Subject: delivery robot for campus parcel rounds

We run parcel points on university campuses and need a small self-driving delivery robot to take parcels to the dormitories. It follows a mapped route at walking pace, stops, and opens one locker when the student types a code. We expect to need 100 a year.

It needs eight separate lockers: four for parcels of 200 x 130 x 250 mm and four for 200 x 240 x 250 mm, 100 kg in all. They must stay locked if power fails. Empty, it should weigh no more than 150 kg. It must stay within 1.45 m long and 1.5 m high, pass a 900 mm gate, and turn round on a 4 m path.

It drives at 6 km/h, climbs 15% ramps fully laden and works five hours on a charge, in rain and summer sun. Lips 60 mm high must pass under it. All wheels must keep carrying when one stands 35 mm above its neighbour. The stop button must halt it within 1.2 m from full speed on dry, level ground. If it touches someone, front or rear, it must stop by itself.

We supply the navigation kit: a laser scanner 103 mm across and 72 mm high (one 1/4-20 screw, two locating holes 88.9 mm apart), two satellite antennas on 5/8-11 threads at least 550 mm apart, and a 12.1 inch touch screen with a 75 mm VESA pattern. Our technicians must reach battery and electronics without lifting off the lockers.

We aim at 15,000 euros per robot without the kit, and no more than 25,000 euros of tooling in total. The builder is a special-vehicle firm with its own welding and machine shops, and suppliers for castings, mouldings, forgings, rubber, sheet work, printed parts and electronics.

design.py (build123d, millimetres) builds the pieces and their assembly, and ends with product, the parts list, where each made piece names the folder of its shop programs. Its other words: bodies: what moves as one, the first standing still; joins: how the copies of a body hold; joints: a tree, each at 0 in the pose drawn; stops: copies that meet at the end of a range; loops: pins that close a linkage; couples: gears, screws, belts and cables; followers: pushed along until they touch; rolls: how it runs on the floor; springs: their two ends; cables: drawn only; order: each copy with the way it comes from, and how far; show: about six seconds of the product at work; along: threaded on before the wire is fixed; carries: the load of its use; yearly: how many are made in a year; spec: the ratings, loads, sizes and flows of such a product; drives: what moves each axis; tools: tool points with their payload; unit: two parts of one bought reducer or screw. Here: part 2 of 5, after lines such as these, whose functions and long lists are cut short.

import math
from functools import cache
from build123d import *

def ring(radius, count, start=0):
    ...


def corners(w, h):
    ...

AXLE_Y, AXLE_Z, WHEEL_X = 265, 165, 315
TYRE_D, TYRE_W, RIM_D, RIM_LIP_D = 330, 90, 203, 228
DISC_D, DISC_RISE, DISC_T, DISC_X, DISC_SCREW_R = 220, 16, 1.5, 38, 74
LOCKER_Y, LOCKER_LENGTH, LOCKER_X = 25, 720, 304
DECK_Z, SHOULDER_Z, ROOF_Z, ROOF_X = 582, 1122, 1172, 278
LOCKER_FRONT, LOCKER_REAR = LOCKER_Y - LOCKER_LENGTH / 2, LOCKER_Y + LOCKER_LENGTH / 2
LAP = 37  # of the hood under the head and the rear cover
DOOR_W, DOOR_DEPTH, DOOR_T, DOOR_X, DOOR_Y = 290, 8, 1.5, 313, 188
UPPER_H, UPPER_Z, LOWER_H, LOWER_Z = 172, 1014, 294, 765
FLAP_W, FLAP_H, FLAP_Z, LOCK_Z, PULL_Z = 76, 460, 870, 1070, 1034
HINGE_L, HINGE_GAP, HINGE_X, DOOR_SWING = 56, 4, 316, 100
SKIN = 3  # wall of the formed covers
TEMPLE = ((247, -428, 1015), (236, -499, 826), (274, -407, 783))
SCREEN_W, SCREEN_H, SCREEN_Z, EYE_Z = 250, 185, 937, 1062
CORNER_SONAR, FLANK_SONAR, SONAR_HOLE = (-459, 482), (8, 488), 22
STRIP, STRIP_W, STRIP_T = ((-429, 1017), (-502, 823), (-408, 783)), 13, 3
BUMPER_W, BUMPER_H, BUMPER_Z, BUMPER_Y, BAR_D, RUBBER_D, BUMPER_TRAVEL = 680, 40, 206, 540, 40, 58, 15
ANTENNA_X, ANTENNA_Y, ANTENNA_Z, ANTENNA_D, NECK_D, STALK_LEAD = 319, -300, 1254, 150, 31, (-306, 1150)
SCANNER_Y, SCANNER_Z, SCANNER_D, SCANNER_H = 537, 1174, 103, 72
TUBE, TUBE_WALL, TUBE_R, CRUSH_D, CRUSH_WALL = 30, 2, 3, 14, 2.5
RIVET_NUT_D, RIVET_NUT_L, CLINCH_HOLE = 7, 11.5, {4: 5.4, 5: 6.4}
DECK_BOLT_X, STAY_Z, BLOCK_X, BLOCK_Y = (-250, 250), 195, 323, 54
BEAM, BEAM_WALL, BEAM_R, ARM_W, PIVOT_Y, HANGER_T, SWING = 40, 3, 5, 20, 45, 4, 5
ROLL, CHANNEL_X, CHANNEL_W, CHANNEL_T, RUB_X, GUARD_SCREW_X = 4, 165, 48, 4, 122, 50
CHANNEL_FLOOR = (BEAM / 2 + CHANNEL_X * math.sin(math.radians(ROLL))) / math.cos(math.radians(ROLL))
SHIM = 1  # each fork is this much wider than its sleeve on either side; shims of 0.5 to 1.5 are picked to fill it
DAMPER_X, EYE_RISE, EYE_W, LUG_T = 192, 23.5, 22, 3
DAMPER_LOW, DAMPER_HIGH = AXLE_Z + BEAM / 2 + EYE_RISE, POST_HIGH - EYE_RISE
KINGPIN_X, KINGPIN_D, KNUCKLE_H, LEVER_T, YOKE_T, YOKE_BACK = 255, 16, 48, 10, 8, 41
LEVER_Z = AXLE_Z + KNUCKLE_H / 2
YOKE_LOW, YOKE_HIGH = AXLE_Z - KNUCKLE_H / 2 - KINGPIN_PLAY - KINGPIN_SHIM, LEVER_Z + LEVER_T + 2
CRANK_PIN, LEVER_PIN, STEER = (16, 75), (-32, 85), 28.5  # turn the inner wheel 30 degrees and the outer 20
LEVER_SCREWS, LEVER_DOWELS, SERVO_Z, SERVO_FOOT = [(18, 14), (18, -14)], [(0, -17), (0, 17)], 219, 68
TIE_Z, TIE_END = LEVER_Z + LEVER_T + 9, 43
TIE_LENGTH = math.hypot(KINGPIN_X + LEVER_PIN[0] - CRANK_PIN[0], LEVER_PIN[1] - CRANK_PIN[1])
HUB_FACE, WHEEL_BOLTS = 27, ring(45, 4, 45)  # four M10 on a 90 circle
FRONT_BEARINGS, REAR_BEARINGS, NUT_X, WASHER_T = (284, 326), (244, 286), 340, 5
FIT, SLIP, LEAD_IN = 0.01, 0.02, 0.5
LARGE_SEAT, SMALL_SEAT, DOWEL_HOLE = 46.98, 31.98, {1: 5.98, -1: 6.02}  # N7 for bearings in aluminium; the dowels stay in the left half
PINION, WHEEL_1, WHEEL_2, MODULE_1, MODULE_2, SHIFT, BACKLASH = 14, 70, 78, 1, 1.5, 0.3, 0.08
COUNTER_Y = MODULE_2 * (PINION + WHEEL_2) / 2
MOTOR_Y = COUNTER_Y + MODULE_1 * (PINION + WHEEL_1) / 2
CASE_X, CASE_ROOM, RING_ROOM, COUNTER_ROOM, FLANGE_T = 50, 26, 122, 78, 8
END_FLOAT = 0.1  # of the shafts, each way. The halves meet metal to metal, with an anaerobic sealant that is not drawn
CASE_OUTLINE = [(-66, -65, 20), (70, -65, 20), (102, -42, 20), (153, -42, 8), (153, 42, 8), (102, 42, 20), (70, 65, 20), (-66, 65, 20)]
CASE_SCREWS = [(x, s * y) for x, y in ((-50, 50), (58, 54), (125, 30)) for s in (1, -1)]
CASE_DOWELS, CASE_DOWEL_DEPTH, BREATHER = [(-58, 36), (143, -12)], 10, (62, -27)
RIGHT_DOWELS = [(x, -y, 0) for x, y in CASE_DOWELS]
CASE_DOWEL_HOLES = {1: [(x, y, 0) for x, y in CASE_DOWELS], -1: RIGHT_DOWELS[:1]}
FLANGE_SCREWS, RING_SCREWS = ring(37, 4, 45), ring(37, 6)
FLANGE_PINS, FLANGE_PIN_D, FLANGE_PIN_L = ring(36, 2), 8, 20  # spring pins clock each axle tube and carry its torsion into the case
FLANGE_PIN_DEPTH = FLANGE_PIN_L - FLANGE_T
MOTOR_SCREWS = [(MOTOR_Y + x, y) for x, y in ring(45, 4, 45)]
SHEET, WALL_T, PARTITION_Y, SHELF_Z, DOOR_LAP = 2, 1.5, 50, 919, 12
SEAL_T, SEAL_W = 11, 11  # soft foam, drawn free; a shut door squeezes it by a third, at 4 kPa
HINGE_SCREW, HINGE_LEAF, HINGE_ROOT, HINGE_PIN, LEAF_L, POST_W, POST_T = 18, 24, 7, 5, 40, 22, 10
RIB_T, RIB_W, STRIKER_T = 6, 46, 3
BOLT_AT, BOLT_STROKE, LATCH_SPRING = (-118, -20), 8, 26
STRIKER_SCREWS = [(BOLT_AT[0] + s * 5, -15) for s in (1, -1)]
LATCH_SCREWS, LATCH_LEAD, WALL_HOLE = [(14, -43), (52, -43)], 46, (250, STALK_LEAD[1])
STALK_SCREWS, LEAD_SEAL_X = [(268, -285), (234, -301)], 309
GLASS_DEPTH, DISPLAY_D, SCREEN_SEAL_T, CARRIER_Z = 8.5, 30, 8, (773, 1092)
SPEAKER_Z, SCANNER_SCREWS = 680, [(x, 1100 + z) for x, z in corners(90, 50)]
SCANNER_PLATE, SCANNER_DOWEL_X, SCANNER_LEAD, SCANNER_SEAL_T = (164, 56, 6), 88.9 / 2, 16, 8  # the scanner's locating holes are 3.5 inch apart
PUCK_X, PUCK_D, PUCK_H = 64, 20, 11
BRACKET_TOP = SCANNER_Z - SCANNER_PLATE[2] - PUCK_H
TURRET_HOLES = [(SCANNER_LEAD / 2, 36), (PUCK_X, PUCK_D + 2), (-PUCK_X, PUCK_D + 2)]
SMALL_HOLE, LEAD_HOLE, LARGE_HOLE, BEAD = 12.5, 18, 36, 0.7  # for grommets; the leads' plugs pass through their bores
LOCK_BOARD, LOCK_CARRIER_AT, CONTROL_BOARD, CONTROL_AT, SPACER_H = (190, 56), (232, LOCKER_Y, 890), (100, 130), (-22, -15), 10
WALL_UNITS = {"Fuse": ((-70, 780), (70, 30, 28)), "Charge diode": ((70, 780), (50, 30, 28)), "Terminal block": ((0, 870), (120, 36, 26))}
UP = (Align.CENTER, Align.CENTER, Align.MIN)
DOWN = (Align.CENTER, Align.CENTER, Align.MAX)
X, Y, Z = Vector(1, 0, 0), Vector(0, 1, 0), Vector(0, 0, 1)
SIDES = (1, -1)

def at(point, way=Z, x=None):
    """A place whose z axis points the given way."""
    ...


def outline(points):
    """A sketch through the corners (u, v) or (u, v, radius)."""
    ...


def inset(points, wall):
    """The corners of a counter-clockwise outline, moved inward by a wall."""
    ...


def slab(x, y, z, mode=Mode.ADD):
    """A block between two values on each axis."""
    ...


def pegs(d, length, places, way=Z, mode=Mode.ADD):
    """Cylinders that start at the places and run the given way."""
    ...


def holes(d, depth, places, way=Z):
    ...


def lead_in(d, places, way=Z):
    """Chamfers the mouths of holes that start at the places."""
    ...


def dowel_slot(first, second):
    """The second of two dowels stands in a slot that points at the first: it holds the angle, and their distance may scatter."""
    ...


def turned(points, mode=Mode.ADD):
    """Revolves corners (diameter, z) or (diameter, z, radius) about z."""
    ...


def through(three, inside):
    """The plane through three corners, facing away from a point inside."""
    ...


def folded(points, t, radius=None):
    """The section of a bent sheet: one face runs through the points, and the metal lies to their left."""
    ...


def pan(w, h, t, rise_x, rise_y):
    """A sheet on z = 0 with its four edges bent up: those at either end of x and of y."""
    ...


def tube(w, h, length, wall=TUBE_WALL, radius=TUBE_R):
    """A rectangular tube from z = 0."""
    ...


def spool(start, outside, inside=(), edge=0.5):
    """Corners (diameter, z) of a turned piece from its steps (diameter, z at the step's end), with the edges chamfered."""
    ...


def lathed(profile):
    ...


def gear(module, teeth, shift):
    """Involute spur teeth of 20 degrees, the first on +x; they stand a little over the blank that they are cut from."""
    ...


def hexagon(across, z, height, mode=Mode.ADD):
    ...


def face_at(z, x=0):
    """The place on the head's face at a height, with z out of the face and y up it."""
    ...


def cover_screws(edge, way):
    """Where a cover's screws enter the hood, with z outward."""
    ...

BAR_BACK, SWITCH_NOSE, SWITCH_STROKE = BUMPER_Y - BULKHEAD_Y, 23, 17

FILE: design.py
def make_tube_plug():
    with BuildPart() as plug:
        with BuildSketch():
            RectangleRounded(BUMPER_H, BAR_D, 4)
        extrude(amount=2)
        tube(BUMPER_H - 5.94, BAR_D - 5.94, -12, 1.5, 2)
    return plug.part


def make_bumper_switch():
    """z = 0 is the bulkhead's face; the two nuts set the plunger against the bar."""
    floor = BAR_BACK + 0.5 - SWITCH_STROKE - 26
    return lathed([(0, -28), (12, -28), (12, SWITCH_NOSE), (6.1, SWITCH_NOSE), (6.1, BAR_BACK - 22.5), (8.1, BAR_BACK - 22.5), (8.1, floor), (0, floor)])


def make_switch_plunger():
    return lathed([(0, BAR_BACK - 26), (8, BAR_BACK - 26), (8, BAR_BACK - 23), (6, BAR_BACK - 23), (6, BAR_BACK, 2), (0, BAR_BACK)])


# ---------------------------------------------------------------- wheels
TYRE = [(RIM_D - 4.2, -33), (RIM_LIP_D + 1, -33), (260, -TYRE_W / 2 - 2.5, 23), (310, -39, 24), (TYRE_D + 9.2, 0, 70)]
TREAD, TREAD_COUNT = [(167, 4), (162.5, 4), (161, 22), (152, 36), (140, 43), (140, 50), (167, 50)], 20
DISC_R = ((DISC_D / 2) ** 2 + DISC_RISE ** 2) / (2 * DISC_RISE)


def tyre_section(wall):
    half = [(d / 2, z, *r) for d, z, *r in TYRE]
    return outline(inset(half + [(r, -z, *rest) for r, z, *rest in half[-2::-1]], wall))


def make_tyre():
    with BuildPart() as groove:
        extrude(Plane.XZ * outline(TREAD), 2, both=True)
    with BuildPart() as tyre:
        revolve(Plane.XZ * tyre_section(0), Axis.Z)
        add([Rot(0, 0, 180 * k / TREAD_COUNT + 3) * Rot(180 * (k % 2), 0, 0) * groove.part for k in range(2 * TREAD_COUNT)], mode=Mode.SUBTRACT)
        revolve(Plane.XZ * tyre_section(7), Axis.Z, mode=Mode.SUBTRACT)
        Cylinder(RIM_D / 2 + 9, 48, mode=Mode.SUBTRACT)
    return tyre.part


def disc_screws():
    """On the wheel, with z along the disc's normal."""
    up = math.sqrt(DISC_R ** 2 - DISC_SCREW_R ** 2)
    return [at((s * DISC_SCREW_R, 0, DISC_X + DISC_T + DISC_RISE - DISC_R + up), (s * DISC_SCREW_R, 0, up)) for s in SIDES]


def make_rim():
    """An 8 inch scooter rim."""
    lip = DISC_X
    with BuildPart() as rim:
        turned([(RIM_D - 8, -lip), (RIM_LIP_D, -lip, 2), (RIM_LIP_D, -33), (RIM_D, -33), (RIM_D, 33), (RIM_LIP_D, 33), (RIM_LIP_D, lip, 2),
                (RIM_D - 8, lip), (RIM_D - 8, HUB_FACE + 4), (60, HUB_FACE + 4), (60, HUB_FACE), (RIM_D - 8, HUB_FACE)])
        holes(11, 4, [(x, y, HUB_FACE) for x, y in WHEEL_BOLTS])
        with Locations(*[place * Pos(0, 0, -DISC_T - 0.05) for place in disc_screws()]):
            Cylinder(6, 18.5, align=DOWN)
            Cylinder(2, 12, align=DOWN, mode=Mode.SUBTRACT)
        pegs(8, 22, [(0, RIM_D / 2 - 3, 8)], -Y)  # valve
    return rim.part


def make_wheel_disc():
    edge = math.asin(DISC_D / 2 / DISC_R)
    centre = DISC_X + DISC_T + DISC_RISE - DISC_R
    with BuildPart() as disc:
        with BuildSketch(Plane.XZ):
            with BuildLine():
                arcs = [CenterArc((0, centre), r, 90 - math.degrees(edge), math.degrees(edge)) for r in (DISC_R, DISC_R - DISC_T)]
                for end in (0, 1):
                    Line(arcs[0] @ end, arcs[1] @ end)
            make_face()
        revolve(axis=Axis.Z)
        with Locations(*disc_screws()):
            Cylinder(2.25, 8, mode=Mode.SUBTRACT)
    return disc.part


# ---------------------------------------------------------------- suspension
ARM_END = 25
ARM_LENGTH = AXLE_Y - BEAM / 2 - PIVOT_Y + ARM_END
CRADLE_ARM_LENGTH = AXLE_Y - CHANNEL_W / 2 - CHANNEL_T - PIVOT_Y + ARM_END
ARM_EYE_W, BEAM_EYE_W = TUBE - 2 * SHIM - 2, CHANNEL_W - 2 * SHIM - 2
ARM_EYE, BEAM_EYE = (spool(-w / 2, [(24.9, w / 2)], [(20, w / 2)]) for w in (ARM_EYE_W, BEAM_EYE_W))
RUB_PAD = spool(-CHANNEL_T, [(8.08, 0), (20, (CHANNEL_W - BEAM) / 2 - 0.3)])
DAMPER, PISTON, SEATS = DAMPER_HIGH - DAMPER_LOW, 200, (44, 276)


def damper_travel(angle):
    eye = Vector(AXLE_Y - PIVOT_Y, DAMPER_LOW - AXLE_Z).rotate(Axis.Z, angle)
    return DAMPER - (Vector(AXLE_Y - PIVOT_Y, DAMPER_HIGH - AXLE_Z) - eye).length


def make_swing_arm(length=ARM_LENGTH):
    with BuildPart() as arm:
        tube(ARM_W, BEAM, length)
        holes(25, ARM_W, [(-ARM_W / 2, 0, ARM_END)], X)
    return arm.part


def make_cradle_arm():
    return make_swing_arm(CRADLE_ARM_LENGTH)


def make_axle_channel():
    """The origin is the beam's pivot. The ends of the floor stop the beam's rocking; the walls dip under the servo's bracket."""
    y, low, top = CHANNEL_W / 2 + CHANNEL_T, -CHANNEL_FLOOR - CHANNEL_T, BEAM / 2 + 3
    dip = [(15, 16), (30, 12), (95, 12), (110, top), (110, top + 5)]
    with BuildPart() as channel:
        extrude(Plane.YZ * folded([(-y, top), (-y, low), (y, low), (y, top)], CHANNEL_T), CHANNEL_X, both=True)
        extrude(Plane.XZ * outline(dip + [(-x, z) for x, z in dip[::-1]]), y, both=True, mode=Mode.SUBTRACT)
        holes(10.2, 2 * y, [(0, -y, 0)], Y)
        holes(8, 2 * y, [(s * RUB_X, -y, 0) for s in SIDES], Y)
        holes(CLINCH_HOLE[5], CHANNEL_T, [(s * GUARD_SCREW_X, 0, low) for s in SIDES])
    return channel.part


def make_rubbing_pad():
    """Four of them keep the beam square to the channel when one wheel strikes a kerb."""
    return lathed(RUB_PAD)


def make_beam_eye():
    return lathed(BEAM_EYE)


def make_arm_eye():
    return lathed(ARM_EYE)


def make_pivot_bush(width):
    return lathed(spool(-width / 2, [(20.04, width / 2)], [(14.05, width / 2)]))


def make_pivot_sleeve(width):
    neck, end = width / 2 + 0.1, width / 2 + 1
    return lathed(spool(-end, [(18, -neck), (14, neck), (18, end)], [(10.1, end)], 0.3))


def damper_eye(z):
    pegs(26, 12, [(-6, 0, z)], X)
    with Locations(at((0, 0, z), X)):
        Sphere(9.53, mode=Mode.SUBTRACT)


def make_damper_sleeve():
    """The ball of an eye's spherical bearing, with its two spacers."""
    with BuildPart() as ball:
        Sphere(9.5)
        turned(spool(-EYE_W / 2, [(12, EYE_W / 2)]))
        Cylinder(4.05, EYE_W, mode=Mode.SUBTRACT)
    return ball.part


def make_damper_body():
    with BuildPart() as body:
        turned(spool(120, [(28, SEATS[1]), (44, SEATS[1] + 4), (28, 298), (14, DAMPER - 10)]))
        damper_eye(DAMPER)
        holes(10.1, PISTON - 120, [(0, 0, 120)])
        holes(20, 10 + damper_travel(SWING) - damper_travel(-SWING), [(0, 0, PISTON + damper_travel(-SWING))])
    return body.part


def make_damper_rod():
    with BuildPart() as rod:
        turned(spool(10, [(14, SEATS[0] - 4), (44, SEATS[0]), (26, 92), (10, PISTON), (19.9, PISTON + 10)]))
        damper_eye(0)
    return rod.part


def make_damper_spring():
    return lathed(spool(SEATS[0], [(44, SEATS[1])], [(32, SEATS[1])], 2))


# ---------------------------------------------------------------- front axle
BEAM_END = KINGPIN_X - YOKE_BACK
KNUCKLE = spool(-17, [(66, 25), (28, FRONT_BEARINGS[0] - KINGPIN_X), (20 - SLIP, NUT_X - 0.5 - KINGPIN_X), (9.5, NUT_X + 3 - KINGPIN_X),
                      (12, NUT_X + 22 - KINGPIN_X)], edge=1)
KINGPIN_L = YOKE_HIGH - YOKE_LOW + 2 * YOKE_T
KINGPIN = spool(-KINGPIN_L - 19, [(12, -KINGPIN_L - 2.5), (9.5, -KINGPIN_L + 0.1), (KINGPIN_D - 0.03, 0), (24, 6)], edge=0.6)
KINGPIN_FLATS, TIE_FLATS, TIE_FLAT_L, BEAM_SLEEVE_TAP = 19, 11, 20, 22
TIE_BAR = TIE_LENGTH - 2 * (TIE_END - 14)
TIE_ROD = spool(0, [(10, 22), (7.8, 25), (13, TIE_BAR - 25), (7.8, TIE_BAR - 22), (10, TIE_BAR)], edge=1)
FRONT_HUB = spool(FRONT_BEARINGS[0] - WHEEL_X, [(60, HUB_FACE - 15), (112, HUB_FACE), (59.9, HUB_FACE + 4)],
                  [(LARGE_SEAT, FRONT_BEARINGS[0] + 14 - WHEEL_X), (41, FRONT_BEARINGS[1] - WHEEL_X), (LARGE_SEAT, HUB_FACE + 4)])
SPACER_L = FRONT_BEARINGS[1] - FRONT_BEARINGS[0] - 14
INNER_SPACER, OUTER_SPACER = spool(0, [(26, SPACER_L)], [(20.3, SPACER_L)], 0.3), spool(0, [(46.8, SPACER_L)], [(41, SPACER_L)], 0.3)
SERVO_SCREWS, CRANK_HUB_L, CRANK_SCREW_Z, GUARD_T = ring(26, 4, 45), 24, 17, 2
GUARD_LOW = -CHANNEL_FLOOR - CHANNEL_T - GUARD_T
CRANK_HUB = spool(0, [(26, LEVER_T), (32, CRANK_HUB_L)], [(14.02, CRANK_HUB_L)], 0.3)


def make_front_beam():
    with BuildPart() as beam:
        tube(BEAM, BEAM, 2 * BEAM_END, BEAM_WALL, BEAM_R)
        holes(CRUSH_D + 0.1, BEAM, [(0, BEAM / 2, BEAM_END + s * SERVO_FOOT) for s in SIDES], -Y)
        holes(25, BEAM, [(-BEAM / 2, 0, BEAM_END)], X)
    return beam.part


def make_beam_sleeve():
    with BuildPart() as boss:
        Cylinder(CRUSH_D / 2, BEAM, align=UP)
        holes(8, BEAM_SLEEVE_TAP, [(0, 0, BEAM)], -Z)
    return boss.part


def make_steering_guard():
    """Screwed under the channel, it wraps the crank from below and behind; the origin is the beam's middle."""
    with BuildPart() as guard:
        extrude(Plane.YZ * folded([(-15, GUARD_LOW), (107, GUARD_LOW), (107, 66), (50, 66)], GUARD_T), 100, both=True)
        holes(5.5, GUARD_T, [(s * GUARD_SCREW_X, 0, GUARD_LOW) for s in SIDES])
    return guard.part


def make_yoke():
    low, high = YOKE_LOW - YOKE_T - AXLE_Z, YOKE_HIGH + YOKE_T - AXLE_Z
    with BuildPart() as yoke:
        extrude(Plane.XZ * folded([(20, high), (-YOKE_BACK, high), (-YOKE_BACK, low), (20, low)], YOKE_T, 8), BEAM / 2, both=True)
        ear = [(-50, -BEAM / 2), (-20, -BEAM / 2), (15, -14, 13), (15, 14, 13), (-20, BEAM / 2), (-50, BEAM / 2)]
        extrude(outline(ear), 60, both=True, mode=Mode.INTERSECT)
        holes(KINGPIN_D, high - low, [(0, 0, low)])
    return yoke.part


def make_knuckle():
    """The spindle runs along z, the kingpin along y."""
    with BuildPart() as knuckle:
        turned(KNUCKLE)
        Box(80, KNUCKLE_H, 300, mode=Mode.INTERSECT)
        holes(20, KNUCKLE_H, [(0, KNUCKLE_H / 2, 0)], -Y)
        lead_in(20, [(0, KNUCKLE_H / 2, 0)], -Y)
        holes(6, 16, [(x, KNUCKLE_H / 2, z) for z, x in LEVER_SCREWS], -Y)
        holes(DOWEL_HOLE[1], 10, [(x, KNUCKLE_H / 2, z) for z, x in LEVER_DOWELS], -Y)
        lead_in(6, [(x, KNUCKLE_H / 2, z) for z, x in LEVER_DOWELS], -Y)
    return knuckle.part


def spanner_flats(across, span):
    for s in SIDES:
        slab((s * across / 2, s * across), (-across, across), span, Mode.SUBTRACT)


def make_kingpin():
    with BuildPart() as pin:
        turned(KINGPIN)
        spanner_flats(KINGPIN_FLATS, (0, 6))
    return pin.part


def make_steering_lever():
    x, y = LEVER_PIN
    with BuildPart() as lever:
        extrude(outline([(-14, -26, 8), (25, -26, 10), (25, 28, 20), (x + 7, y + 19, 12), (x - 18, y + 1, 12), (-14, 44, 20)]), LEVER_T)
        holes(KINGPIN_D + 0.5, LEVER_T, [(0, 0, 0)])
        holes(6.6, LEVER_T, [(*p, 0) for p in LEVER_SCREWS])
        holes(DOWEL_HOLE[-1], LEVER_T, [(*LEVER_DOWELS[0], 0)])  # the dowels carry the steering torque
        extrude(dowel_slot(*LEVER_DOWELS), LEVER_T, mode=Mode.SUBTRACT)
        holes(10.1, LEVER_T, [(x, y, 0)])
    return lever.part


def make_servo_bracket():
    rise, half = SERVO_Z - 4 - AXLE_Z - BEAM / 2, 48
    with BuildPart() as bracket:
        extrude(Plane.XZ * folded([(-SERVO_FOOT - 14, 0), (-half, 0), (-half, rise), (half, rise), (half, 0), (SERVO_FOOT + 14, 0)], 4), 30, both=True)
        holes(40.3, 4, [(0, 0, rise)])
        holes(5.5, 4, [(x, y, rise) for x, y in SERVO_SCREWS])
        holes(9, 4, [(s * SERVO_FOOT, 0, 0) for s in SIDES])
    return bracket.part


def make_servo_case():
    with BuildPart() as servo:
        turned(spool(-3, [(40, 0), (60, 62)], [(14.1, 62)], 1))
        with BuildSketch(Plane.XY.offset(62)):
            RectangleRounded(60, 60, 8)
        extrude(amount=22)
        with BuildSketch(Plane.XY.offset(84)):
            RectangleRounded(40, 40, 6)
        extrude(amount=96)
        slab((-8, 8), (20, 32), (140, 170))  # power and encoder sockets
        holes(5, 10, [(x, y, 0) for x, y in SERVO_SCREWS])
    return servo.part


def make_servo_shaft():
    with BuildPart() as shaft:
        turned(spool(LEVER_Z - SERVO_Z, [(14, 40)]))
        slab((-2.5, 2.5), (4, 9), (LEVER_Z - SERVO_Z + 0.5, -8))  # key DIN 6885 5 x 5
    return shaft.part


def make_crank():
    x, y = CRANK_PIN
    with BuildPart() as crank:
        extrude(outline([(-20, -22, 18), (20, -22, 18), (x + 15, y + 13, 12), (-x - 15, y + 13, 12)]), LEVER_T)
        holes(26.3, LEVER_T, [(0, 0, 0)])
        holes(10.1, LEVER_T, [(s * x, y, 0) for s in SIDES])
    return crank.part


def make_crank_hub():
    with BuildPart() as hub:
        turned(CRANK_HUB)
        slab((-2.5, 2.5), (0, 9.3), (0, CRANK_HUB_L), Mode.SUBTRACT)
        holes(5, 12, [(0, -17, CRANK_SCREW_Z)], Y)
    return hub.part


def make_tie_rod():
    """The thread at z = 0 is left-handed, so that turning the rod sets the toe."""
    with BuildPart() as rod:
        turned(TIE_ROD)
        spanner_flats(TIE_FLATS, ((TIE_BAR - TIE_FLAT_L) / 2, (TIE_BAR + TIE_FLAT_L) / 2))
    return rod.part


def make_rod_end():
    """SI10 to DIN ISO 12240-4, its shank along x."""
    with BuildPart() as end:
        Cylinder(14, 10.5)
        pegs(15, TIE_END - 12, [(12, 0, 0)], X)
        Sphere(9.55, mode=Mode.SUBTRACT)
        holes(10, 20, [(TIE_END, 0, 0)], -X)
    return end.part


def make_rod_end_ball():
    with BuildPart() as ball:
        Sphere(9.5)
        Box(20, 20, 14, mode=Mode.INTERSECT)
        Cylinder(5.02, 14, mode=Mode.SUBTRACT)
    return ball.part


def make_front_hub():
    with BuildPart() as hub:
        turned(FRONT_HUB)
        holes(10, 15, [(x, y, HUB_FACE) for x, y in WHEEL_BOLTS], -Z)
    return hub.part


def make_axle_washer():
    with BuildPart() as washer:
        Cylinder(13.5, WASHER_T, align=UP)
        holes(12.5, WASHER_T, [(0, 0, 0)])
    return washer.part


def make_inner_spacer():
    return lathed(INNER_SPACER)


# ---------------------------------------------------------------- rear axle; z runs along the shafts from the robot's middle
CUP_X, CLIP_X = REAR_BEARINGS[0] - 8, REAR_BEARINGS[1] + 14
AXLE_FLANGE = spool(CASE_X - 3, [(29.95, CASE_X), (88, CASE_X + FLANGE_T)], [(25.5, CASE_X + FLANGE_T)])  # centred in the seal's bore
BEARING_CUP = spool(CUP_X, [(58, CLIP_X + 5)], [(30, REAR_BEARINGS[0] - 2), (41, REAR_BEARINGS[0]), (47, CLIP_X), (49.5, CLIP_X + 1.85), (47, CLIP_X + 5)], 0.6)
HALF_SHAFT = spool(9, [(16.97, 60), (28, REAR_BEARINGS[0]), (20 + FIT, CLIP_X), (20 - SLIP, NUT_X - 0.5), (9.5, NUT_X + 3), (12, NUT_X + 22)], edge=1)
REAR_HUB = spool(CLIP_X - WHEEL_X, [(28, CLIP_X + 7 - WHEEL_X), (50, HUB_FACE - 15), (112, HUB_FACE), (59.9, HUB_FACE + 4)], [(20, NUT_X - WHEEL_X), (34, HUB_FACE + 4)])
HUB_KEY, HUB_KEY_X, FLATS, FLATS_END = (6, 28), 320, 13, 23
RING_FACE, WHEEL_FACE, PINION_FACE, INPUT_FACE, PIN_X, CAGE_FLANGE = (-19, -4), (8, 20), (-21, -2), (7, 21), 37, 6
GEAR_KEY, GEAR_KEY_X, GEAR_HUB = (5, 14), 11.5, (3, WHEEL_FACE[1])


def tip(module, teeth, shift):
    return module * (teeth + 2 + 2 * shift)


RING_GEAR = spool(RING_FACE[0], [(tip(MODULE_2, WHEEL_2, -SHIFT), RING_FACE[1])], [(60.02, RING_FACE[1])], 0.3)
COUNTER_GEAR = spool(GEAR_HUB[0], [(26, WHEEL_FACE[0]), (tip(MODULE_1, WHEEL_1, -SHIFT), WHEEL_FACE[1])], [(15.02, WHEEL_FACE[1])], 0.3)
COUNTERSHAFT = spool(-CASE_ROOM - 9, [(15 + FIT, -CASE_ROOM), (18, PINION_FACE[0]), (tip(MODULE_2, PINION, SHIFT), PINION_FACE[1]), (18, GEAR_HUB[0]),
                                      (15 + FIT, CASE_ROOM + 9)], edge=0.3)
MOTOR_PINION = spool(INPUT_FACE[0], [(tip(MODULE_1, PINION, SHIFT), INPUT_FACE[1]), (12, 28), (10 - FIT, 46)], edge=0.3)
GEAR_SPACER = spool(WHEEL_FACE[1], [(20, CASE_ROOM)], [(15.2, CASE_ROOM)], 0.3)


def keyseat(width, length, z, floor):
    """A sunk seat for a DIN 6885 key, open toward +x."""
    with BuildSketch(Plane((floor, 0, z), x_dir=Z, z_dir=X)) as seat:
        SlotOverall(length, width)
    return seat.sketch


def make_key(width, length):
    with BuildPart() as key:
        extrude(keyseat(width, length, 0, 0), width)
    return key.part


def pinion_room():
    with BuildSketch(mode=Mode.PRIVATE) as room:
        with Locations((MOTOR_Y - 6, 0)):
            SlotOverall(38, 26)
    return room.sketch


def case_room():
    with BuildSketch() as room:
        Circle(RING_ROOM / 2)
        with Locations((COUNTER_Y, 0)):
            Circle(COUNTER_ROOM / 2)
        add(pinion_room())
    return room.sketch


def case_half(hand):
    """What both halves of the gear case have; hand is 1 on the left, where the motor sits."""
    extrude(outline(CASE_OUTLINE), CASE_X)
    extrude(case_room(), CASE_ROOM, mode=Mode.SUBTRACT)
    for d, depth, x in ((LARGE_SEAT, CASE_ROOM + 12 + END_FLOAT, 0), (40, CASE_ROOM + 13, 0), (30, CASE_X, 0),
                        (SMALL_SEAT, CASE_ROOM + 9 + END_FLOAT, COUNTER_Y), (26, CASE_ROOM + 10, COUNTER_Y)):
        holes(d, depth, [(x, 0, 0)])
    holes(6, 16, [(x, y, CASE_X) for x, y in FLANGE_SCREWS], -Z)
    holes(FLANGE_PIN_D, FLANGE_PIN_DEPTH, [(x, y, CASE_X) for x, y in FLANGE_PINS], -Z)
    holes(DOWEL_HOLE[hand], CASE_DOWEL_DEPTH, CASE_DOWEL_HOLES[hand])
    lead_in(6, CASE_DOWEL_HOLES[hand])
    for d, x, z, way in ((47, 0, CASE_ROOM, Z), (32, COUNTER_Y, CASE_ROOM, Z), (30, 0, CASE_X, -Z)):
        lead_in(d, [(x, 0, z)], way)


def make_left_case():
    with BuildPart() as case:
        case_half(1)
        holes(70.05, 3.5, [(MOTOR_Y, 0, CASE_X)], -Z)
        lead_in(70.05, [(MOTOR_Y, 0, CASE_X)], -Z)
        holes(22, CASE_X, [(MOTOR_Y, 0, 0)])
        holes(5, 16, [(x, y, CASE_X) for x, y in MOTOR_SCREWS], -Z)
        holes(5, 17, [(x, y, 0) for x, y in CASE_SCREWS])
    return case.part


def make_right_case():
    with BuildPart() as case:
        case_half(-1)
        extrude(dowel_slot(*RIGHT_DOWELS), CASE_DOWEL_DEPTH, mode=Mode.SUBTRACT)
        chamfer(case.faces().sort_by(Axis.Z)[0].inner_wires().sort_by_distance(RIGHT_DOWELS[1])[0].edges(), LEAD_IN)
        holes(5.5, CASE_X, [(x, y, 0) for x, y in CASE_SCREWS])
        holes(10, 12, [(x, y, CASE_X) for x, y in CASE_SCREWS], -Z)
        holes(8, CASE_X - CASE_ROOM, [(*BREATHER, CASE_X)], -Z)
    return case.part


def make_breather():
    with BuildPart() as plug:
        pegs(8, 8, [(0, 0, -8)])
        hexagon(12, 0, 8)
    return plug.part


def cut_teeth(module, teeth, shift, face):
    with BuildSketch(Plane.XY.offset(face[0])) as gaps:
        Circle(tip(module, teeth, shift) / 2 + 1)
        add(gear(module, teeth, shift), mode=Mode.SUBTRACT)
    extrude(gaps.sketch, face[1] - face[0], mode=Mode.SUBTRACT)


def make_ring_gear():
    with BuildPart() as wheel:
        turned(RING_GEAR)
        holes(6.6, 15, [(x, y, RING_FACE[0]) for x, y in RING_SCREWS])
        cut_teeth(MODULE_2, WHEEL_2, -SHIFT, RING_FACE)
    return wheel.part


def make_counter_gear():
    with BuildPart() as wheel:
        turned(COUNTER_GEAR)
        slab((0, 9.8), (-GEAR_KEY[0] / 2, GEAR_KEY[0] / 2), GEAR_HUB, Mode.SUBTRACT)
        cut_teeth(MODULE_1, WHEEL_1, -SHIFT, WHEEL_FACE)
    return wheel.part


def make_countershaft():
    with BuildPart() as shaft:
        turned(COUNTERSHAFT)
        extrude(keyseat(*GEAR_KEY, GEAR_KEY_X, 4.5), 5, mode=Mode.SUBTRACT)
        cut_teeth(MODULE_2, PINION, SHIFT, PINION_FACE)
    return shaft.part


def make_motor_pinion():
    with BuildPart() as pinion:
        turned(MOTOR_PINION)
        holes(3, 12, [(-6, 0, PIN_X)], X)
        cut_teeth(MODULE_1, PINION, SHIFT, INPUT_FACE)
    return pinion.part


def make_gear_spacer():
    return lathed(GEAR_SPACER)


def make_differential_cage():
    with BuildPart() as cage:
        end = CASE_ROOM + 12
        turned(spool(-end, [(25, -CASE_ROOM), (31, -25), (60, RING_FACE[1]), (88, CAGE_FLANGE), (60, 25), (31, CASE_ROOM), (25, end)], [(17.3, -21.1), (46, 21.1), (17.3, end)]))
        pegs(10, 50, [(-25, 0, 0)], X)  # cross shaft with its two bevel pinions
        with Locations(*[at((s * 12, 0, 0), s * X) for s in SIDES]):
            Cone(6, 11, 8, align=UP)
        holes(6, CAGE_FLANGE - RING_FACE[1], [(x, y, RING_FACE[1]) for x, y in RING_SCREWS])
    return cage.part


def make_side_gear():
    with BuildPart() as wheel:
        turned([(0, 7), (25, 7), (40, 11.7), (40, 15), (30, 21), (0, 21)])
        with BuildSketch():
            Circle(8.51)
            Rectangle(FLATS + 0.05, 20, mode=Mode.INTERSECT)
        extrude(amount=21, mode=Mode.SUBTRACT)
    return wheel.part


def make_motor_stator():
    with BuildPart() as motor:
        with BuildSketch():
            RectangleRounded(80, 80, 8)
        extrude(amount=8)
        turned(spool(-3, [(70, 0), (74, 108)], [(19.1, 14), (44, 94), (15.1, 108)]))
        with PolarLocations(37.5, 24):
            with Locations((0, 0, 20)):
                Box(4, 3, 80, align=UP)  # cooling ribs
        slab((-16, 16), (35, 50), (62, 96))  # power and signal sockets
        holes(5.5, 8, [(x - MOTOR_Y, y, 0) for x, y in MOTOR_SCREWS])
    return motor.part


def make_motor_rotor():
    with BuildPart() as rotor:
        turned(spool(28 - CASE_X, [(19, 14.2), (43, 93.8), (15, 136), (8, 152)]))
        holes(10, 19, [(0, 0, 28 - CASE_X)])
        holes(3, 20, [(-10, 0, PIN_X - CASE_X)], X)
    return rotor.part


def make_motor_brake():
    with BuildPart() as brake:
        turned(spool(108, [(76, 138)], [(15.1, 138)], 1))
        slab((-4, 4), (36, 58), (120, 124))  # hand release
    return brake.part


def make_motor_encoder():
    return lathed([(0, 162), (0, 154), (8.1, 154), (8.1, 138), (58, 138), (58, 162, 3)])


def make_axle_flange():
    with BuildPart() as flange:
        turned(AXLE_FLANGE)
        holes(6.6, FLANGE_T, [(x, y, CASE_X) for x, y in FLANGE_SCREWS])
        holes(FLANGE_PIN_D, FLANGE_T, [(x, y, CASE_X) for x, y in FLANGE_PINS])
    return flange.part


def make_axle_tube():
    with BuildPart() as axle:
        tube(BEAM, BEAM, CUP_X - CASE_X - FLANGE_T, BEAM_WALL, BEAM_R)
    return axle.part


def make_bearing_cup():
    return lathed(BEARING_CUP)


def make_outer_spacer():
    return lathed(OUTER_SPACER)


def make_half_shaft():
    with BuildPart() as shaft:
        turned(HALF_SHAFT)
        for s in SIDES:
            slab((s * FLATS / 2, s * 10), (-10, 10), (0, FLATS_END), Mode.SUBTRACT)
        extrude(keyseat(*HUB_KEY, HUB_KEY_X, 6.5), 6, mode=Mode.SUBTRACT)
    return shaft.part


def make_rear_hub():
    with BuildPart() as hub:
        turned(REAR_HUB)
        slab((0, 12.8), (-HUB_KEY[0] / 2, HUB_KEY[0] / 2), (-20, HUB_FACE), Mode.SUBTRACT)
        holes(10, 15, [(x, y, HUB_FACE) for x, y in WHEEL_BOLTS], -Z)
    return hub.part


def make_circlip():
    """DIN 472 for a 47 bore."""
    with BuildPart() as clip:
        turned([(42, 0), (49.5, 0), (49.5, 1.75), (42, 1.75)])
        slab((15, 30), (-5, 5), (0, 2), Mode.SUBTRACT)
    return clip.part


# ---------------------------------------------------------------- lockers
HOOD = [(LOCKER_X, DECK_Z), (LOCKER_X, SHOULDER_Z), (ROOF_X, ROOF_Z), (-ROOF_X, ROOF_Z), (-LOCKER_X, SHOULDER_Z), (-LOCKER_X, DECK_Z)]
CELL_X, CELL_Y = LOCKER_X - SHEET, LOCKER_LENGTH / 2 - PARTITION_Y - 2 * WALL_T
CELLS = [LOCKER_Y + e * (PARTITION_Y + WALL_T + CELL_Y / 2) for e in (-1, 1)]
DOOR_OUT, HINGE_U, FLAP_U = DOOR_X - LOCKER_X, DOOR_W / 2 + HINGE_GAP, FLAP_H / 2 + HINGE_GAP
RIB_IN = DOOR_OUT - DOOR_T - RIB_T
# Each door's frame lies on the hood, with z outward and x toward the hinge; the upper four come first
DOORS = [at((s * LOCKER_X, LOCKER_Y + e * DOOR_Y, z), s * X, e * Y) for z in (UPPER_Z, LOWER_Z) for s in SIDES for e in (-1, 1)]
FLAPS = [at((s * LOCKER_X, LOCKER_Y, FLAP_Z), s * X, -Z) for s in SIDES]
HINGES = [frame * at((u, 0, HINGE_X - LOCKER_X), -Y, Z) for frames, u in ((DOORS, HINGE_U), (FLAPS, FLAP_U)) for frame in frames]
# Both leaves of a hinge have blind threads and are screwed on from inside, so that a shut door covers its own screws
ROOT_SCREWS = [hinge * at((LOCKER_X - HINGE_X, -HINGE_ROOT, s * HINGE_SCREW), -X) for hinge in HINGES for s in SIDES]
LEAF_SCREWS = [hinge * at((DOOR_X - HINGE_X - DOOR_T - RIB_T, HINGE_LEAF, s * HINGE_SCREW), -X) for hinge in HINGES for s in SIDES]
COVER_SCREWS = cover_screws(LOCKER_FRONT, -1) + cover_screws(LOCKER_REAR, 1)
LATCH_U = PARTITION_Y + WALL_T - DOOR_Y
LATCH_PLACES = [door * at((LATCH_U + 2, v, w), X) for door in DOORS for v, w in LATCH_SCREWS]
FLOOR_HOLE, LOCK_CARRIER = (200, LOCKER_Y), at(LOCK_CARRIER_AT, X, -Z)


def shoulder_hole(s):
    """Where an antenna's lead passes the hood under its stalk, with z inward."""
    plane = through([(s * LOCKER_X, 0, SHOULDER_Z), (s * ROOF_X, 0, ROOF_Z), (s * ROOF_X, 100, ROOF_Z)], (0, 0, DECK_Z))
    return at(plane.intersect(Axis((0, *STALK_LEAD), X)).center(), -plane.z_dir)


def board_holes(size):
    return corners(size[0] - 10, size[1] - 10)


def make_hood():
    with BuildPart() as hood:
        extrude(Plane.XZ.offset(-LOCKER_Y) * folded(HOOD, SHEET), LOCKER_LENGTH / 2 + LAP, both=True)
        for frames, w, h in ((DOORS[:4], DOOR_W, UPPER_H), (DOORS[4:], DOOR_W, LOWER_H), (FLAPS, FLAP_H, FLAP_W + 10)):
            with BuildSketch(*frames):
                RectangleRounded(w - 2 * DOOR_LAP, h - 2 * DOOR_LAP, 3)
            extrude(amount=-SHEET, mode=Mode.SUBTRACT)
        for d, places in ((5.5, ROOT_SCREWS), (CLINCH_HOLE[4], COVER_SCREWS), (LEAD_HOLE, [shoulder_hole(s) for s in SIDES])):
            with Locations(*places):
                Cylinder(d / 2, 6, mode=Mode.SUBTRACT)
        holes(4.5, SHEET, [(s * x, y, ROOF_Z) for s in SIDES for x, y in STALK_SCREWS], -Z)
    return hood.part


def wall_blank():
    """A cross wall in the plane of x and z, from y = 0 to its thickness."""
    section = inset([(x, z, 2 * SHEET) if z > DECK_Z else (x, z) for x, z in HOOD], SHEET)
    extrude(Plane.XZ * outline(section), WALL_T, dir=Y)


def make_front_wall():
    with BuildPart() as wall:
        wall_blank()
        for d, places in ((CLINCH_HOLE[5], [(s * 35, z) for s in SIDES for z in CARRIER_Z]), (CLINCH_HOLE[4], [(s * 55, SPEAKER_Z) for s in SIDES]),
                          (LEAD_HOLE, [(s * WALL_HOLE[0], WALL_HOLE[1]) for s in SIDES])):
            holes(d, WALL_T, [(x, 0, z) for x, z in places], Y)
    return wall.part


def make_rear_wall():
    with BuildPart() as wall:
        wall_blank()
        holes(CLINCH_HOLE[5], WALL_T, [(x, 0, z) for x, z in SCANNER_SCREWS], Y)
        holes(CLINCH_HOLE[4], WALL_T, [(-u, 0, z) for name in WALL_UNITS for u, z in unit_screws(name)], Y)
    return wall.part


def make_partition():
    with BuildPart() as wall:
        wall_blank()
        for s in SIDES:
            for z in (UPPER_Z, LOWER_Z):
                holes(CLINCH_HOLE[4], WALL_T, [(s * (LOCKER_X + w), 0, z + s * v) for v, w in LATCH_SCREWS], Y)
                holes(LEAD_HOLE, WALL_T, [(s * (LOCKER_X + BOLT_AT[1]), 0, z + s * LATCH_LEAD)], Y)  # for the latch's lead and its hand release
    return wall.part


def make_locker_floor():
    with BuildPart() as floor:
        slab((-CELL_X, CELL_X), (LOCKER_FRONT, LOCKER_REAR), (0, SHEET))
        holes(9, SHEET, [(x, s * AXLE_Y, 0) for x in DECK_BOLT_X for s in SIDES])
        holes(LARGE_HOLE, SHEET, [(*FLOOR_HOLE, 0)])
    return floor.part


def make_lock_carrier():
    """Holds the lock board upright just behind the left flap, with its screws and plugs toward the opening."""
    with BuildPart() as carrier:
        Box(LOCK_BOARD[0] + 14, 2 * PARTITION_Y, SHEET, align=UP)
        holes(4.2, SHEET, [(*p, 0) for p in board_holes(LOCK_BOARD)])
    return carrier.part


def make_shelf():
    with BuildPart() as shelf:
        Box(2 * CELL_X, CELL_Y, SHEET, align=UP)
        with Locations(*[(s * CELL_X, -CELL_Y / 2) for s in SIDES]):
            Box(2 * POST_T + 1, 2 * POST_W + 1, SHEET, align=UP, mode=Mode.SUBTRACT)  # the corner posts pass here
    return shelf.part


CORNER_POST_L = SHOULDER_Z - 10 - DECK_Z - SHEET
CORNER_POST_SCREWS = [z + s * HINGE_SCREW - DECK_Z - SHEET for z in (UPPER_Z, LOWER_Z) for s in SIDES]
POST_Y = LOCKER_LENGTH / 2 - WALL_T - POST_W / 2
POST_HOLE = POST_Y - DOOR_Y - HINGE_U - HINGE_ROOT


def hinge_post(length, screws):
    """A bar behind the hood through which the hinges' screws pass; y points toward the door."""
    with BuildPart() as post:
        Box(POST_T, POST_W, length, align=UP)
        holes(5.5, POST_T, [(POST_T / 2, POST_HOLE, z) for z in screws], -X)
    return post.part


def make_corner_post():
    return hinge_post(CORNER_POST_L, CORNER_POST_SCREWS)


def make_flap_bar():
    return hinge_post(2 * PARTITION_Y, [PARTITION_Y + s * HINGE_SCREW for s in SIDES])

def make_divider(height=ROOF_Z - SHELF_Z - 2 * SHEET):
    with BuildPart() as divider:
        Box(height, CELL_Y, WALL_T)
    return divider.part


def make_lower_divider():
    return make_divider(SHELF_Z - DECK_Z - SHEET)


def door(w, h):
    """Its face lies on z = 0, with the edges bent toward +z."""
    with BuildPart() as leaf:
        pan(w, h, DOOR_T, DOOR_DEPTH, DOOR_DEPTH)
        holes(4.5, DOOR_T, [(w / 2 + HINGE_GAP - HINGE_LEAF, s * HINGE_SCREW, 0) for s in SIDES])
    return leaf.part


def make_upper_door():
    return door(DOOR_W, UPPER_H)


def make_lower_door():
    return door(DOOR_W, LOWER_H)


def double_d(play):
    """The section of a 19 x 16 cam lock, which cannot turn in its hole."""
    with BuildSketch(mode=Mode.PRIVATE) as section:
        Circle((19 + play) / 2)
        Rectangle(30, 16 + play, mode=Mode.INTERSECT)
    return section.sketch


def make_flap():
    with BuildPart() as flap:
        add(door(FLAP_H, FLAP_W))
        extrude(Pos(FLAP_Z - LOCK_Z, 0) * double_d(0.2), DOOR_T, mode=Mode.SUBTRACT)
        holes(4.5, DOOR_T, [(FLAP_Z - PULL_Z, 0, 0)])
    return flap.part


def rib(start, hinge, narrow):
    """Leads the hinge's moment into a door; in the door's frame, from z = 0."""
    end, half = hinge - HINGE_LEAF + 5, RIB_W / 2
    extrude(outline([(start, narrow[0], 3), (end - 30, -half), (end, -half, 3), (end, half, 3), (end - 30, half), (start, narrow[1], 3)]), RIB_T)
    holes(4.5, RIB_T, [(hinge - HINGE_LEAF, s * HINGE_SCREW, 0) for s in SIDES])


def make_door_rib():
    with BuildPart() as piece:
        rib(BOLT_AT[0] - 12, HINGE_U, (-22, 3))
        holes(4, RIB_T, [(*p, 0) for p in STRIKER_SCREWS])
    return piece.part


def make_flap_rib():
    with BuildPart() as piece:
        rib(FLAP_Z - PULL_Z - 14, FLAP_U, (-10, 10))
        holes(4.5, RIB_T, [(FLAP_Z - PULL_Z, 0, 0)])
    return piece.part


def door_seal(w, h):
    with BuildPart() as seal:
        with BuildSketch():
            RectangleRounded(w - 6, h - 6, 3)
            RectangleRounded(w - 6 - 2 * SEAL_W, h - 6 - 2 * SEAL_W, 3, mode=Mode.SUBTRACT)
        extrude(amount=-SEAL_T)
    return seal.part


def make_upper_seal():
    return door_seal(DOOR_W, UPPER_H)


def make_lower_seal():
    return door_seal(DOOR_W, LOWER_H)


def make_flap_seal():
    return door_seal(FLAP_H, FLAP_W)


def make_striker():
    """In the door's frame."""
    u, w = BOLT_AT
    with BuildPart() as striker:
        extrude(Plane.YZ.offset(u) * folded([(0, w - 11), (0, RIB_IN), (-22, RIB_IN)], STRIKER_T), 11, both=True)
        slab((u - 6.5, u + 6.5), (-STRIKER_T, 0), (w - 5.3, w + 7), Mode.SUBTRACT)
        holes(4.5, STRIKER_T, [(*p, RIB_IN) for p in STRIKER_SCREWS], -Z)
    return striker.part


def make_latch_case():
    u, w = BOLT_AT
    with BuildPart() as case:
        slab((LATCH_U, LATCH_U + 30), (4, 60), (w - 14, w + 14))
        slab((LATCH_U, LATCH_U + 2), (4, 60), (-50, w))
        slab((u - 5.1, u + 5.1), (4, 30 + BOLT_STROKE), (w - 5.1, w + 5.1), Mode.SUBTRACT)
        slab((u - 7.1, u + 7.1), (26, 30 + BOLT_STROKE), (w - 5.1, w + 5.1), Mode.SUBTRACT)
        holes(8, LATCH_SPRING, [(u, 30, w)], Y)
        holes(4.5, 2, [(LATCH_U, v, z) for v, z in LATCH_SCREWS], X)
    return case.part


def make_latch_bolt():
    u, w = BOLT_AT
    with BuildPart() as bolt:
        extrude(Plane.YZ.offset(u) * outline([(-6, w - 5), (30, w - 5), (30, w + 5), (2, w + 5), (-6, w - 3)]), 5, both=True)
        slab((u - 7, u + 7), (26, 30), (w - 5, w + 5))
    return bolt.part


def make_hinge_root():
    """The leaf on the post; z is the pin, x points outward. Its shoulder stops the door."""
    wall = LOCKER_X - HINGE_X
    stop = [Vector(3, along).rotate(Axis.Z, -DOOR_SWING) for along in (0, 11)]
    with BuildPart() as root:
        extrude(outline([(wall, 0), (wall, -21), (-2, -21, 2), (stop[1].X - 0.5, stop[1].Y - 4, 1), *[(p.X, p.Y) for p in stop[::-1]]]), HINGE_L / 2, both=True)
        Cylinder(5, HINGE_L)
        Cylinder(5.3, HINGE_L / 2, mode=Mode.SUBTRACT)
        Cylinder(HINGE_PIN / 2, HINGE_L)
        holes(5, 9, [(wall, -HINGE_ROOT, s * HINGE_SCREW) for s in SIDES], X)
    return root.part


def make_hinge_leaf():
    with BuildPart() as leaf:
        extrude(outline([(-3, 5.5), (3, 5.5), (3, LEAF_L, 2), (-3, LEAF_L)]), HINGE_L / 2, both=True)
        Cylinder(5, HINGE_L / 2 - 0.2)
        slab((-3, 3), (0, 6), (0.1 - HINGE_L / 4, HINGE_L / 4 - 0.1))
        Cylinder(HINGE_PIN / 2 + 0.05, HINGE_L, mode=Mode.SUBTRACT)
        holes(4, 5.2, [(-3, HINGE_LEAF, s * HINGE_SCREW) for s in SIDES], X)
    return leaf.part


CAM_Z = -DOOR_OUT - SHEET - 0.3


def make_lock_barrel():
    """A 19 mm cam lock; z = 0 is the flap's face."""
    with BuildPart() as barrel:
        turned([(0, 0), (27, 0), (24, 5), (0, 5)])
        extrude(double_d(0), -10.8)
        Cylinder(6.05, 30, mode=Mode.SUBTRACT)
    return barrel.part


def make_lock_plug():
    with BuildPart() as plug:
        turned([(0, CAM_Z), (14, CAM_Z), (14, -10.9), (12, -10.9), (12, 5.1), (16, 5.1), (16, 7), (0, 7)])
        slab((-3.5, 3.5), (-3.5, 3.5), (CAM_Z - 1.9, CAM_Z))
        holes(4, 9, [(0, 0, CAM_Z - 2)])
        slab((-4, 4), (-0.8, 0.8), (0, 7), Mode.SUBTRACT)
    return plug.part


def make_lock_cam():
    with BuildPart() as cam:
        with BuildSketch(Plane.XY.offset(CAM_Z)):
            with Locations((-9, 0)):
                SlotOverall(34, 16)
            Rectangle(7.05, 7.05, mode=Mode.SUBTRACT)
        extrude(amount=-2)
        chamfer(cam.faces().sort_by(Axis.Z)[-1].outer_wire().edges(), 1.5)  # rides onto the hood while a hand presses the flap on its seal
    return cam.part


def make_flap_pull():
    with BuildPart() as pull:
        turned([(0, 0), (12, 0), (12, 6), (22, 7, 1), (22, 12, 3), (0, 12)])
        holes(4, 8, [(0, 0, 0)])
    return pull.part


# ---------------------------------------------------------------- roof and head
STALK_ROWS = [(SHOULDER_Z, [(LOCKER_X, LOCKER_FRONT + 1), (LOCKER_X, -244), (128, -294), (128, -308)], 2),
              (ANTENNA_Z - 14, [(ANTENNA_X + x, ANTENNA_Y + y) for x, y in ((15.5, -15.5), (15.5, 15.5), (-15.5, 15.5), (-15.5, -15.5))], 15)]


@cache
def make_left_stalk():
    with BuildPart() as stalk:
        loft([Plane.XY.offset(z) * outline([(*p, radius) for p in points]) for z, points, radius in STALK_ROWS], ruled=True)
        extrude(stalk.faces().sort_by(Axis.Z)[-1], 14)
        extrude(Plane.XZ * outline([(x, z, 2 * SHEET) for x, z in HOOD]), 400, both=True, mode=Mode.SUBTRACT)
        slab((0, 400), (-400, 0), (SHOULDER_Z - 1, SHOULDER_Z + 4), Mode.SUBTRACT)
        holes(16, 14, [(ANTENNA_X, ANTENNA_Y, ANTENNA_Z)], -Z)
        holes(3.4, 15.5, [(x, y, ROOF_Z) for x, y in STALK_SCREWS])
        holes(11, 40, [(ROOF_X, *STALK_LEAD)], X)  # the lead is threaded in by its SMA end
        holes(14, 10, [(LEAD_SEAL_X, *STALK_LEAD)], X)
    return stalk.part


def make_right_stalk():
    with BuildPart() as stalk:
        add(mirror(make_left_stalk(), Plane.YZ, mode=Mode.PRIVATE))
    return stalk.part


def make_lead_seal():
    return lathed([(3, -10), (10, -10), (12.3, -8), (12.3, 0), (13.5, 0), (13.5, 2, 1), (3, 2)])


ANTENNA_SOCKET = (0, 32, 2)


def make_antenna():
    with BuildPart() as antenna:
        with BuildSketch(Plane.XZ):
            with BuildLine():
                rim = Polyline((0, 66), (0, 0), (NECK_D / 2 + 2, 0), (52, 27), (ANTENNA_D / 2, 40), (ANTENNA_D / 2, 46))
                TangentArc(rim @ 0, rim @ 1, tangent=(1, 0))
            make_face()
        revolve(axis=Axis.Z)
        with PolarLocations(44, 4, 45):
            Box(30, 22, 25, align=UP, mode=Mode.SUBTRACT)
        holes(15.875, 15, [(0, 0, 0)])  # 5/8-11 UNC
        pegs(11, 18, [ANTENNA_SOCKET])  # TNC socket
    return antenna.part


def make_scanner_housing():
    with BuildPart() as housing:
        turned(spool(0, [(SCANNER_D, 12), (SCANNER_D - 10, 52), (SCANNER_D, SCANNER_H)], edge=2))
        holes(6.35, 9, [(0, 0, 0)])  # 1/4-20 UNC
        holes(4.1, 5.5, [(s * SCANNER_DOWEL_X, 0, 0) for s in SIDES])
    return housing.part


def make_scanner_window():
    return lathed(spool(12, [(SCANNER_D - 2, 52)], [(SCANNER_D - 10, 52)]))


PUCK = spool(0, [(PUCK_D, PUCK_H)], [(5.3, PUCK_H)])


def make_scanner_puck():
    """Two of them carry the scanner's plate through the rear cover."""
    return lathed(PUCK)


def make_scanner_plate():
    """Is pinned and screwed to the scanner on the bench, and then screwed down from above."""
    w, h, t = SCANNER_PLATE
    with BuildPart() as plate:
        with BuildSketch():
            RectangleRounded(w, h, 12)
        extrude(amount=t)
        for d, places in ((6.6, [0]), (16, [SCANNER_LEAD]), (3.98, [-SCANNER_DOWEL_X, SCANNER_DOWEL_X]), (5.2, [-PUCK_X, PUCK_X])):
            holes(d, t, [(x, 0, 0) for x in places])
    return plate.part


def make_scanner_seal():
    with BuildPart() as seal:
        with BuildSketch():
            RectangleRounded(*SCANNER_PLATE[:2], 12)
        extrude(amount=-SCANNER_SEAL_T)
        for x, d in TURRET_HOLES:
            holes(d, SCANNER_SEAL_T, [(x, 0, 0)], -Z)
    return seal.part


def make_scanner_bracket():
    """A channel with its web on top, and two feet bent inward on the rear wall."""
    top, half = BRACKET_TOP, PUCK_X + 16
    with BuildPart() as bracket:
        extrude(Plane.XZ.offset(-LOCKER_REAR - 8) * folded([(half, 1058), (half, top), (-half, top), (-half, 1058)], 3), SCANNER_Y + 30 - LOCKER_REAR - 8, dir=Y)
        extrude(Plane.YZ * outline([(LOCKER_REAR, 1058), (LOCKER_REAR + 30, 1058), (SCANNER_Y + 30, top - 25), (SCANNER_Y + 30, top), (LOCKER_REAR, top)]),
                half, both=True, mode=Mode.INTERSECT)
        for s in SIDES:
            foot = [(-s * 32, LOCKER_REAR), (-s * half, LOCKER_REAR), (-s * half, LOCKER_REAR + 9)]
            extrude(Plane.XY.offset(1058) * folded(foot[::-s], 3), top - 14 - 1058, dir=Z)
        holes(5.5, 3, [(x, LOCKER_REAR, z) for x, z in SCANNER_SCREWS], Y)
        for d, x in ((LEAD_HOLE, SCANNER_LEAD), (CLINCH_HOLE[5], PUCK_X), (CLINCH_HOLE[5], -PUCK_X)):
            holes(d, 3, [(x, SCANNER_Y, top)], -Z)
    return bracket.part


def make_display():
    """12.1 inch open-frame touch screen; z = 0 is its glass."""
    with BuildPart() as display:
        with BuildSketch():
            RectangleRounded(284, 216, 5)
        extrude(amount=-DISPLAY_D)
        Box(SCREEN_W + 12, SCREEN_H + 12, 2, align=DOWN, mode=Mode.SUBTRACT)
        holes(4, 9, [(x, y, -DISPLAY_D) for x, y in corners(75, 75)])  # VESA 75
        slab((70, 110), (-100, -80), (-DISPLAY_D - 10, -DISPLAY_D))  # sockets
    return display.part


def make_display_glass():
    with BuildPart() as glass:
        Box(SCREEN_W + 12, SCREEN_H + 12, 2, align=DOWN)
    return glass.part


def make_screen_seal():
    with BuildPart() as seal:
        with BuildSketch():
            RectangleRounded(280, 212, 5)
            RectangleRounded(SCREEN_W + 2, SCREEN_H + 4, 4, mode=Mode.SUBTRACT)
        extrude(amount=SCREEN_SEAL_T)
    return seal.part


DISPLAY = face_at(SCREEN_Z) * Pos(0, 0, -GLASS_DEPTH)


def make_screen_carrier():
    top, low = [(p.Y, p.Z) for p in ((DISPLAY * Pos(0, v, -DISPLAY_D - 2)).position for v in (58, -58))]
    y = LOCKER_FRONT
    with BuildPart() as carrier:
        extrude(Plane.YZ * folded([(y, CARRIER_Z[0] - 12), (y, CARRIER_Z[0] + 18), low, top, (y, CARRIER_Z[1] - 18), (y, CARRIER_Z[1] + 12)], 2), 52, both=True)
        holes(5.5, 2, [(s * 35, y, z) for s in SIDES for z in CARRIER_Z], -Y)
        with Locations(*[DISPLAY * Pos(u, v, -DISPLAY_D) for u, v in corners(75, 75)]):
            Cylinder(2.25, 6, mode=Mode.SUBTRACT)
    return carrier.part


def temple():
    plane = through(TEMPLE, (0, -430, 900))
    return Plane(plane.origin, x_dir=plane.z_dir.cross(Z), z_dir=plane.z_dir)


def make_red_strip():
    plane = temple()
    points = [plane.to_local_coords(plane.intersect(Axis((0, y, z), X)).center()) for y, z in STRIP]
    with BuildPart() as strip:
        extrude(folded([(p.X, p.Y) for p in points], STRIP_W, 2), STRIP_T, dir=Z)
    return strip.part


def make_sonar():
    """z = 0 is the panel's face."""
    barb = [(SONAR_HOLE - 2, -12), (SONAR_HOLE + 0.8, -SKIN - 0.8), (SONAR_HOLE + 0.8, -SKIN - 0.3), (SONAR_HOLE - 0.1, -SKIN - 0.3)]
    return lathed([(0, -20), (18, -20), *barb, (SONAR_HOLE - 0.1, 0), (27, 0), (25, 2.5), (16, 2.5), (16, 2), (0, 2)])


def make_face_camera():
    with BuildPart() as camera:
        turned([(0, -SKIN), (21.8, -SKIN), (21.8, 1), (15, 1), (13, -1), (0, 0)])
        slab((-15, 15), (-15, 15), (-SKIN - 14, -SKIN))
    return camera.part


def make_wedge_camera():
    with BuildPart() as camera:
        with BuildSketch():
            RectangleRounded(56, 42, 6)
        with BuildSketch(Plane.XY.offset(20)):
            with Locations((0, -5)):
                RectangleRounded(42, 28, 5)
        loft()
        holes(18, 2, [(0, -5, 20)], -Z)
        with Locations((0, -5, 12)):
            Sphere(8.5)
        pegs(11.8, 14, [(0, 0, 0)], -Z)
    return camera.part
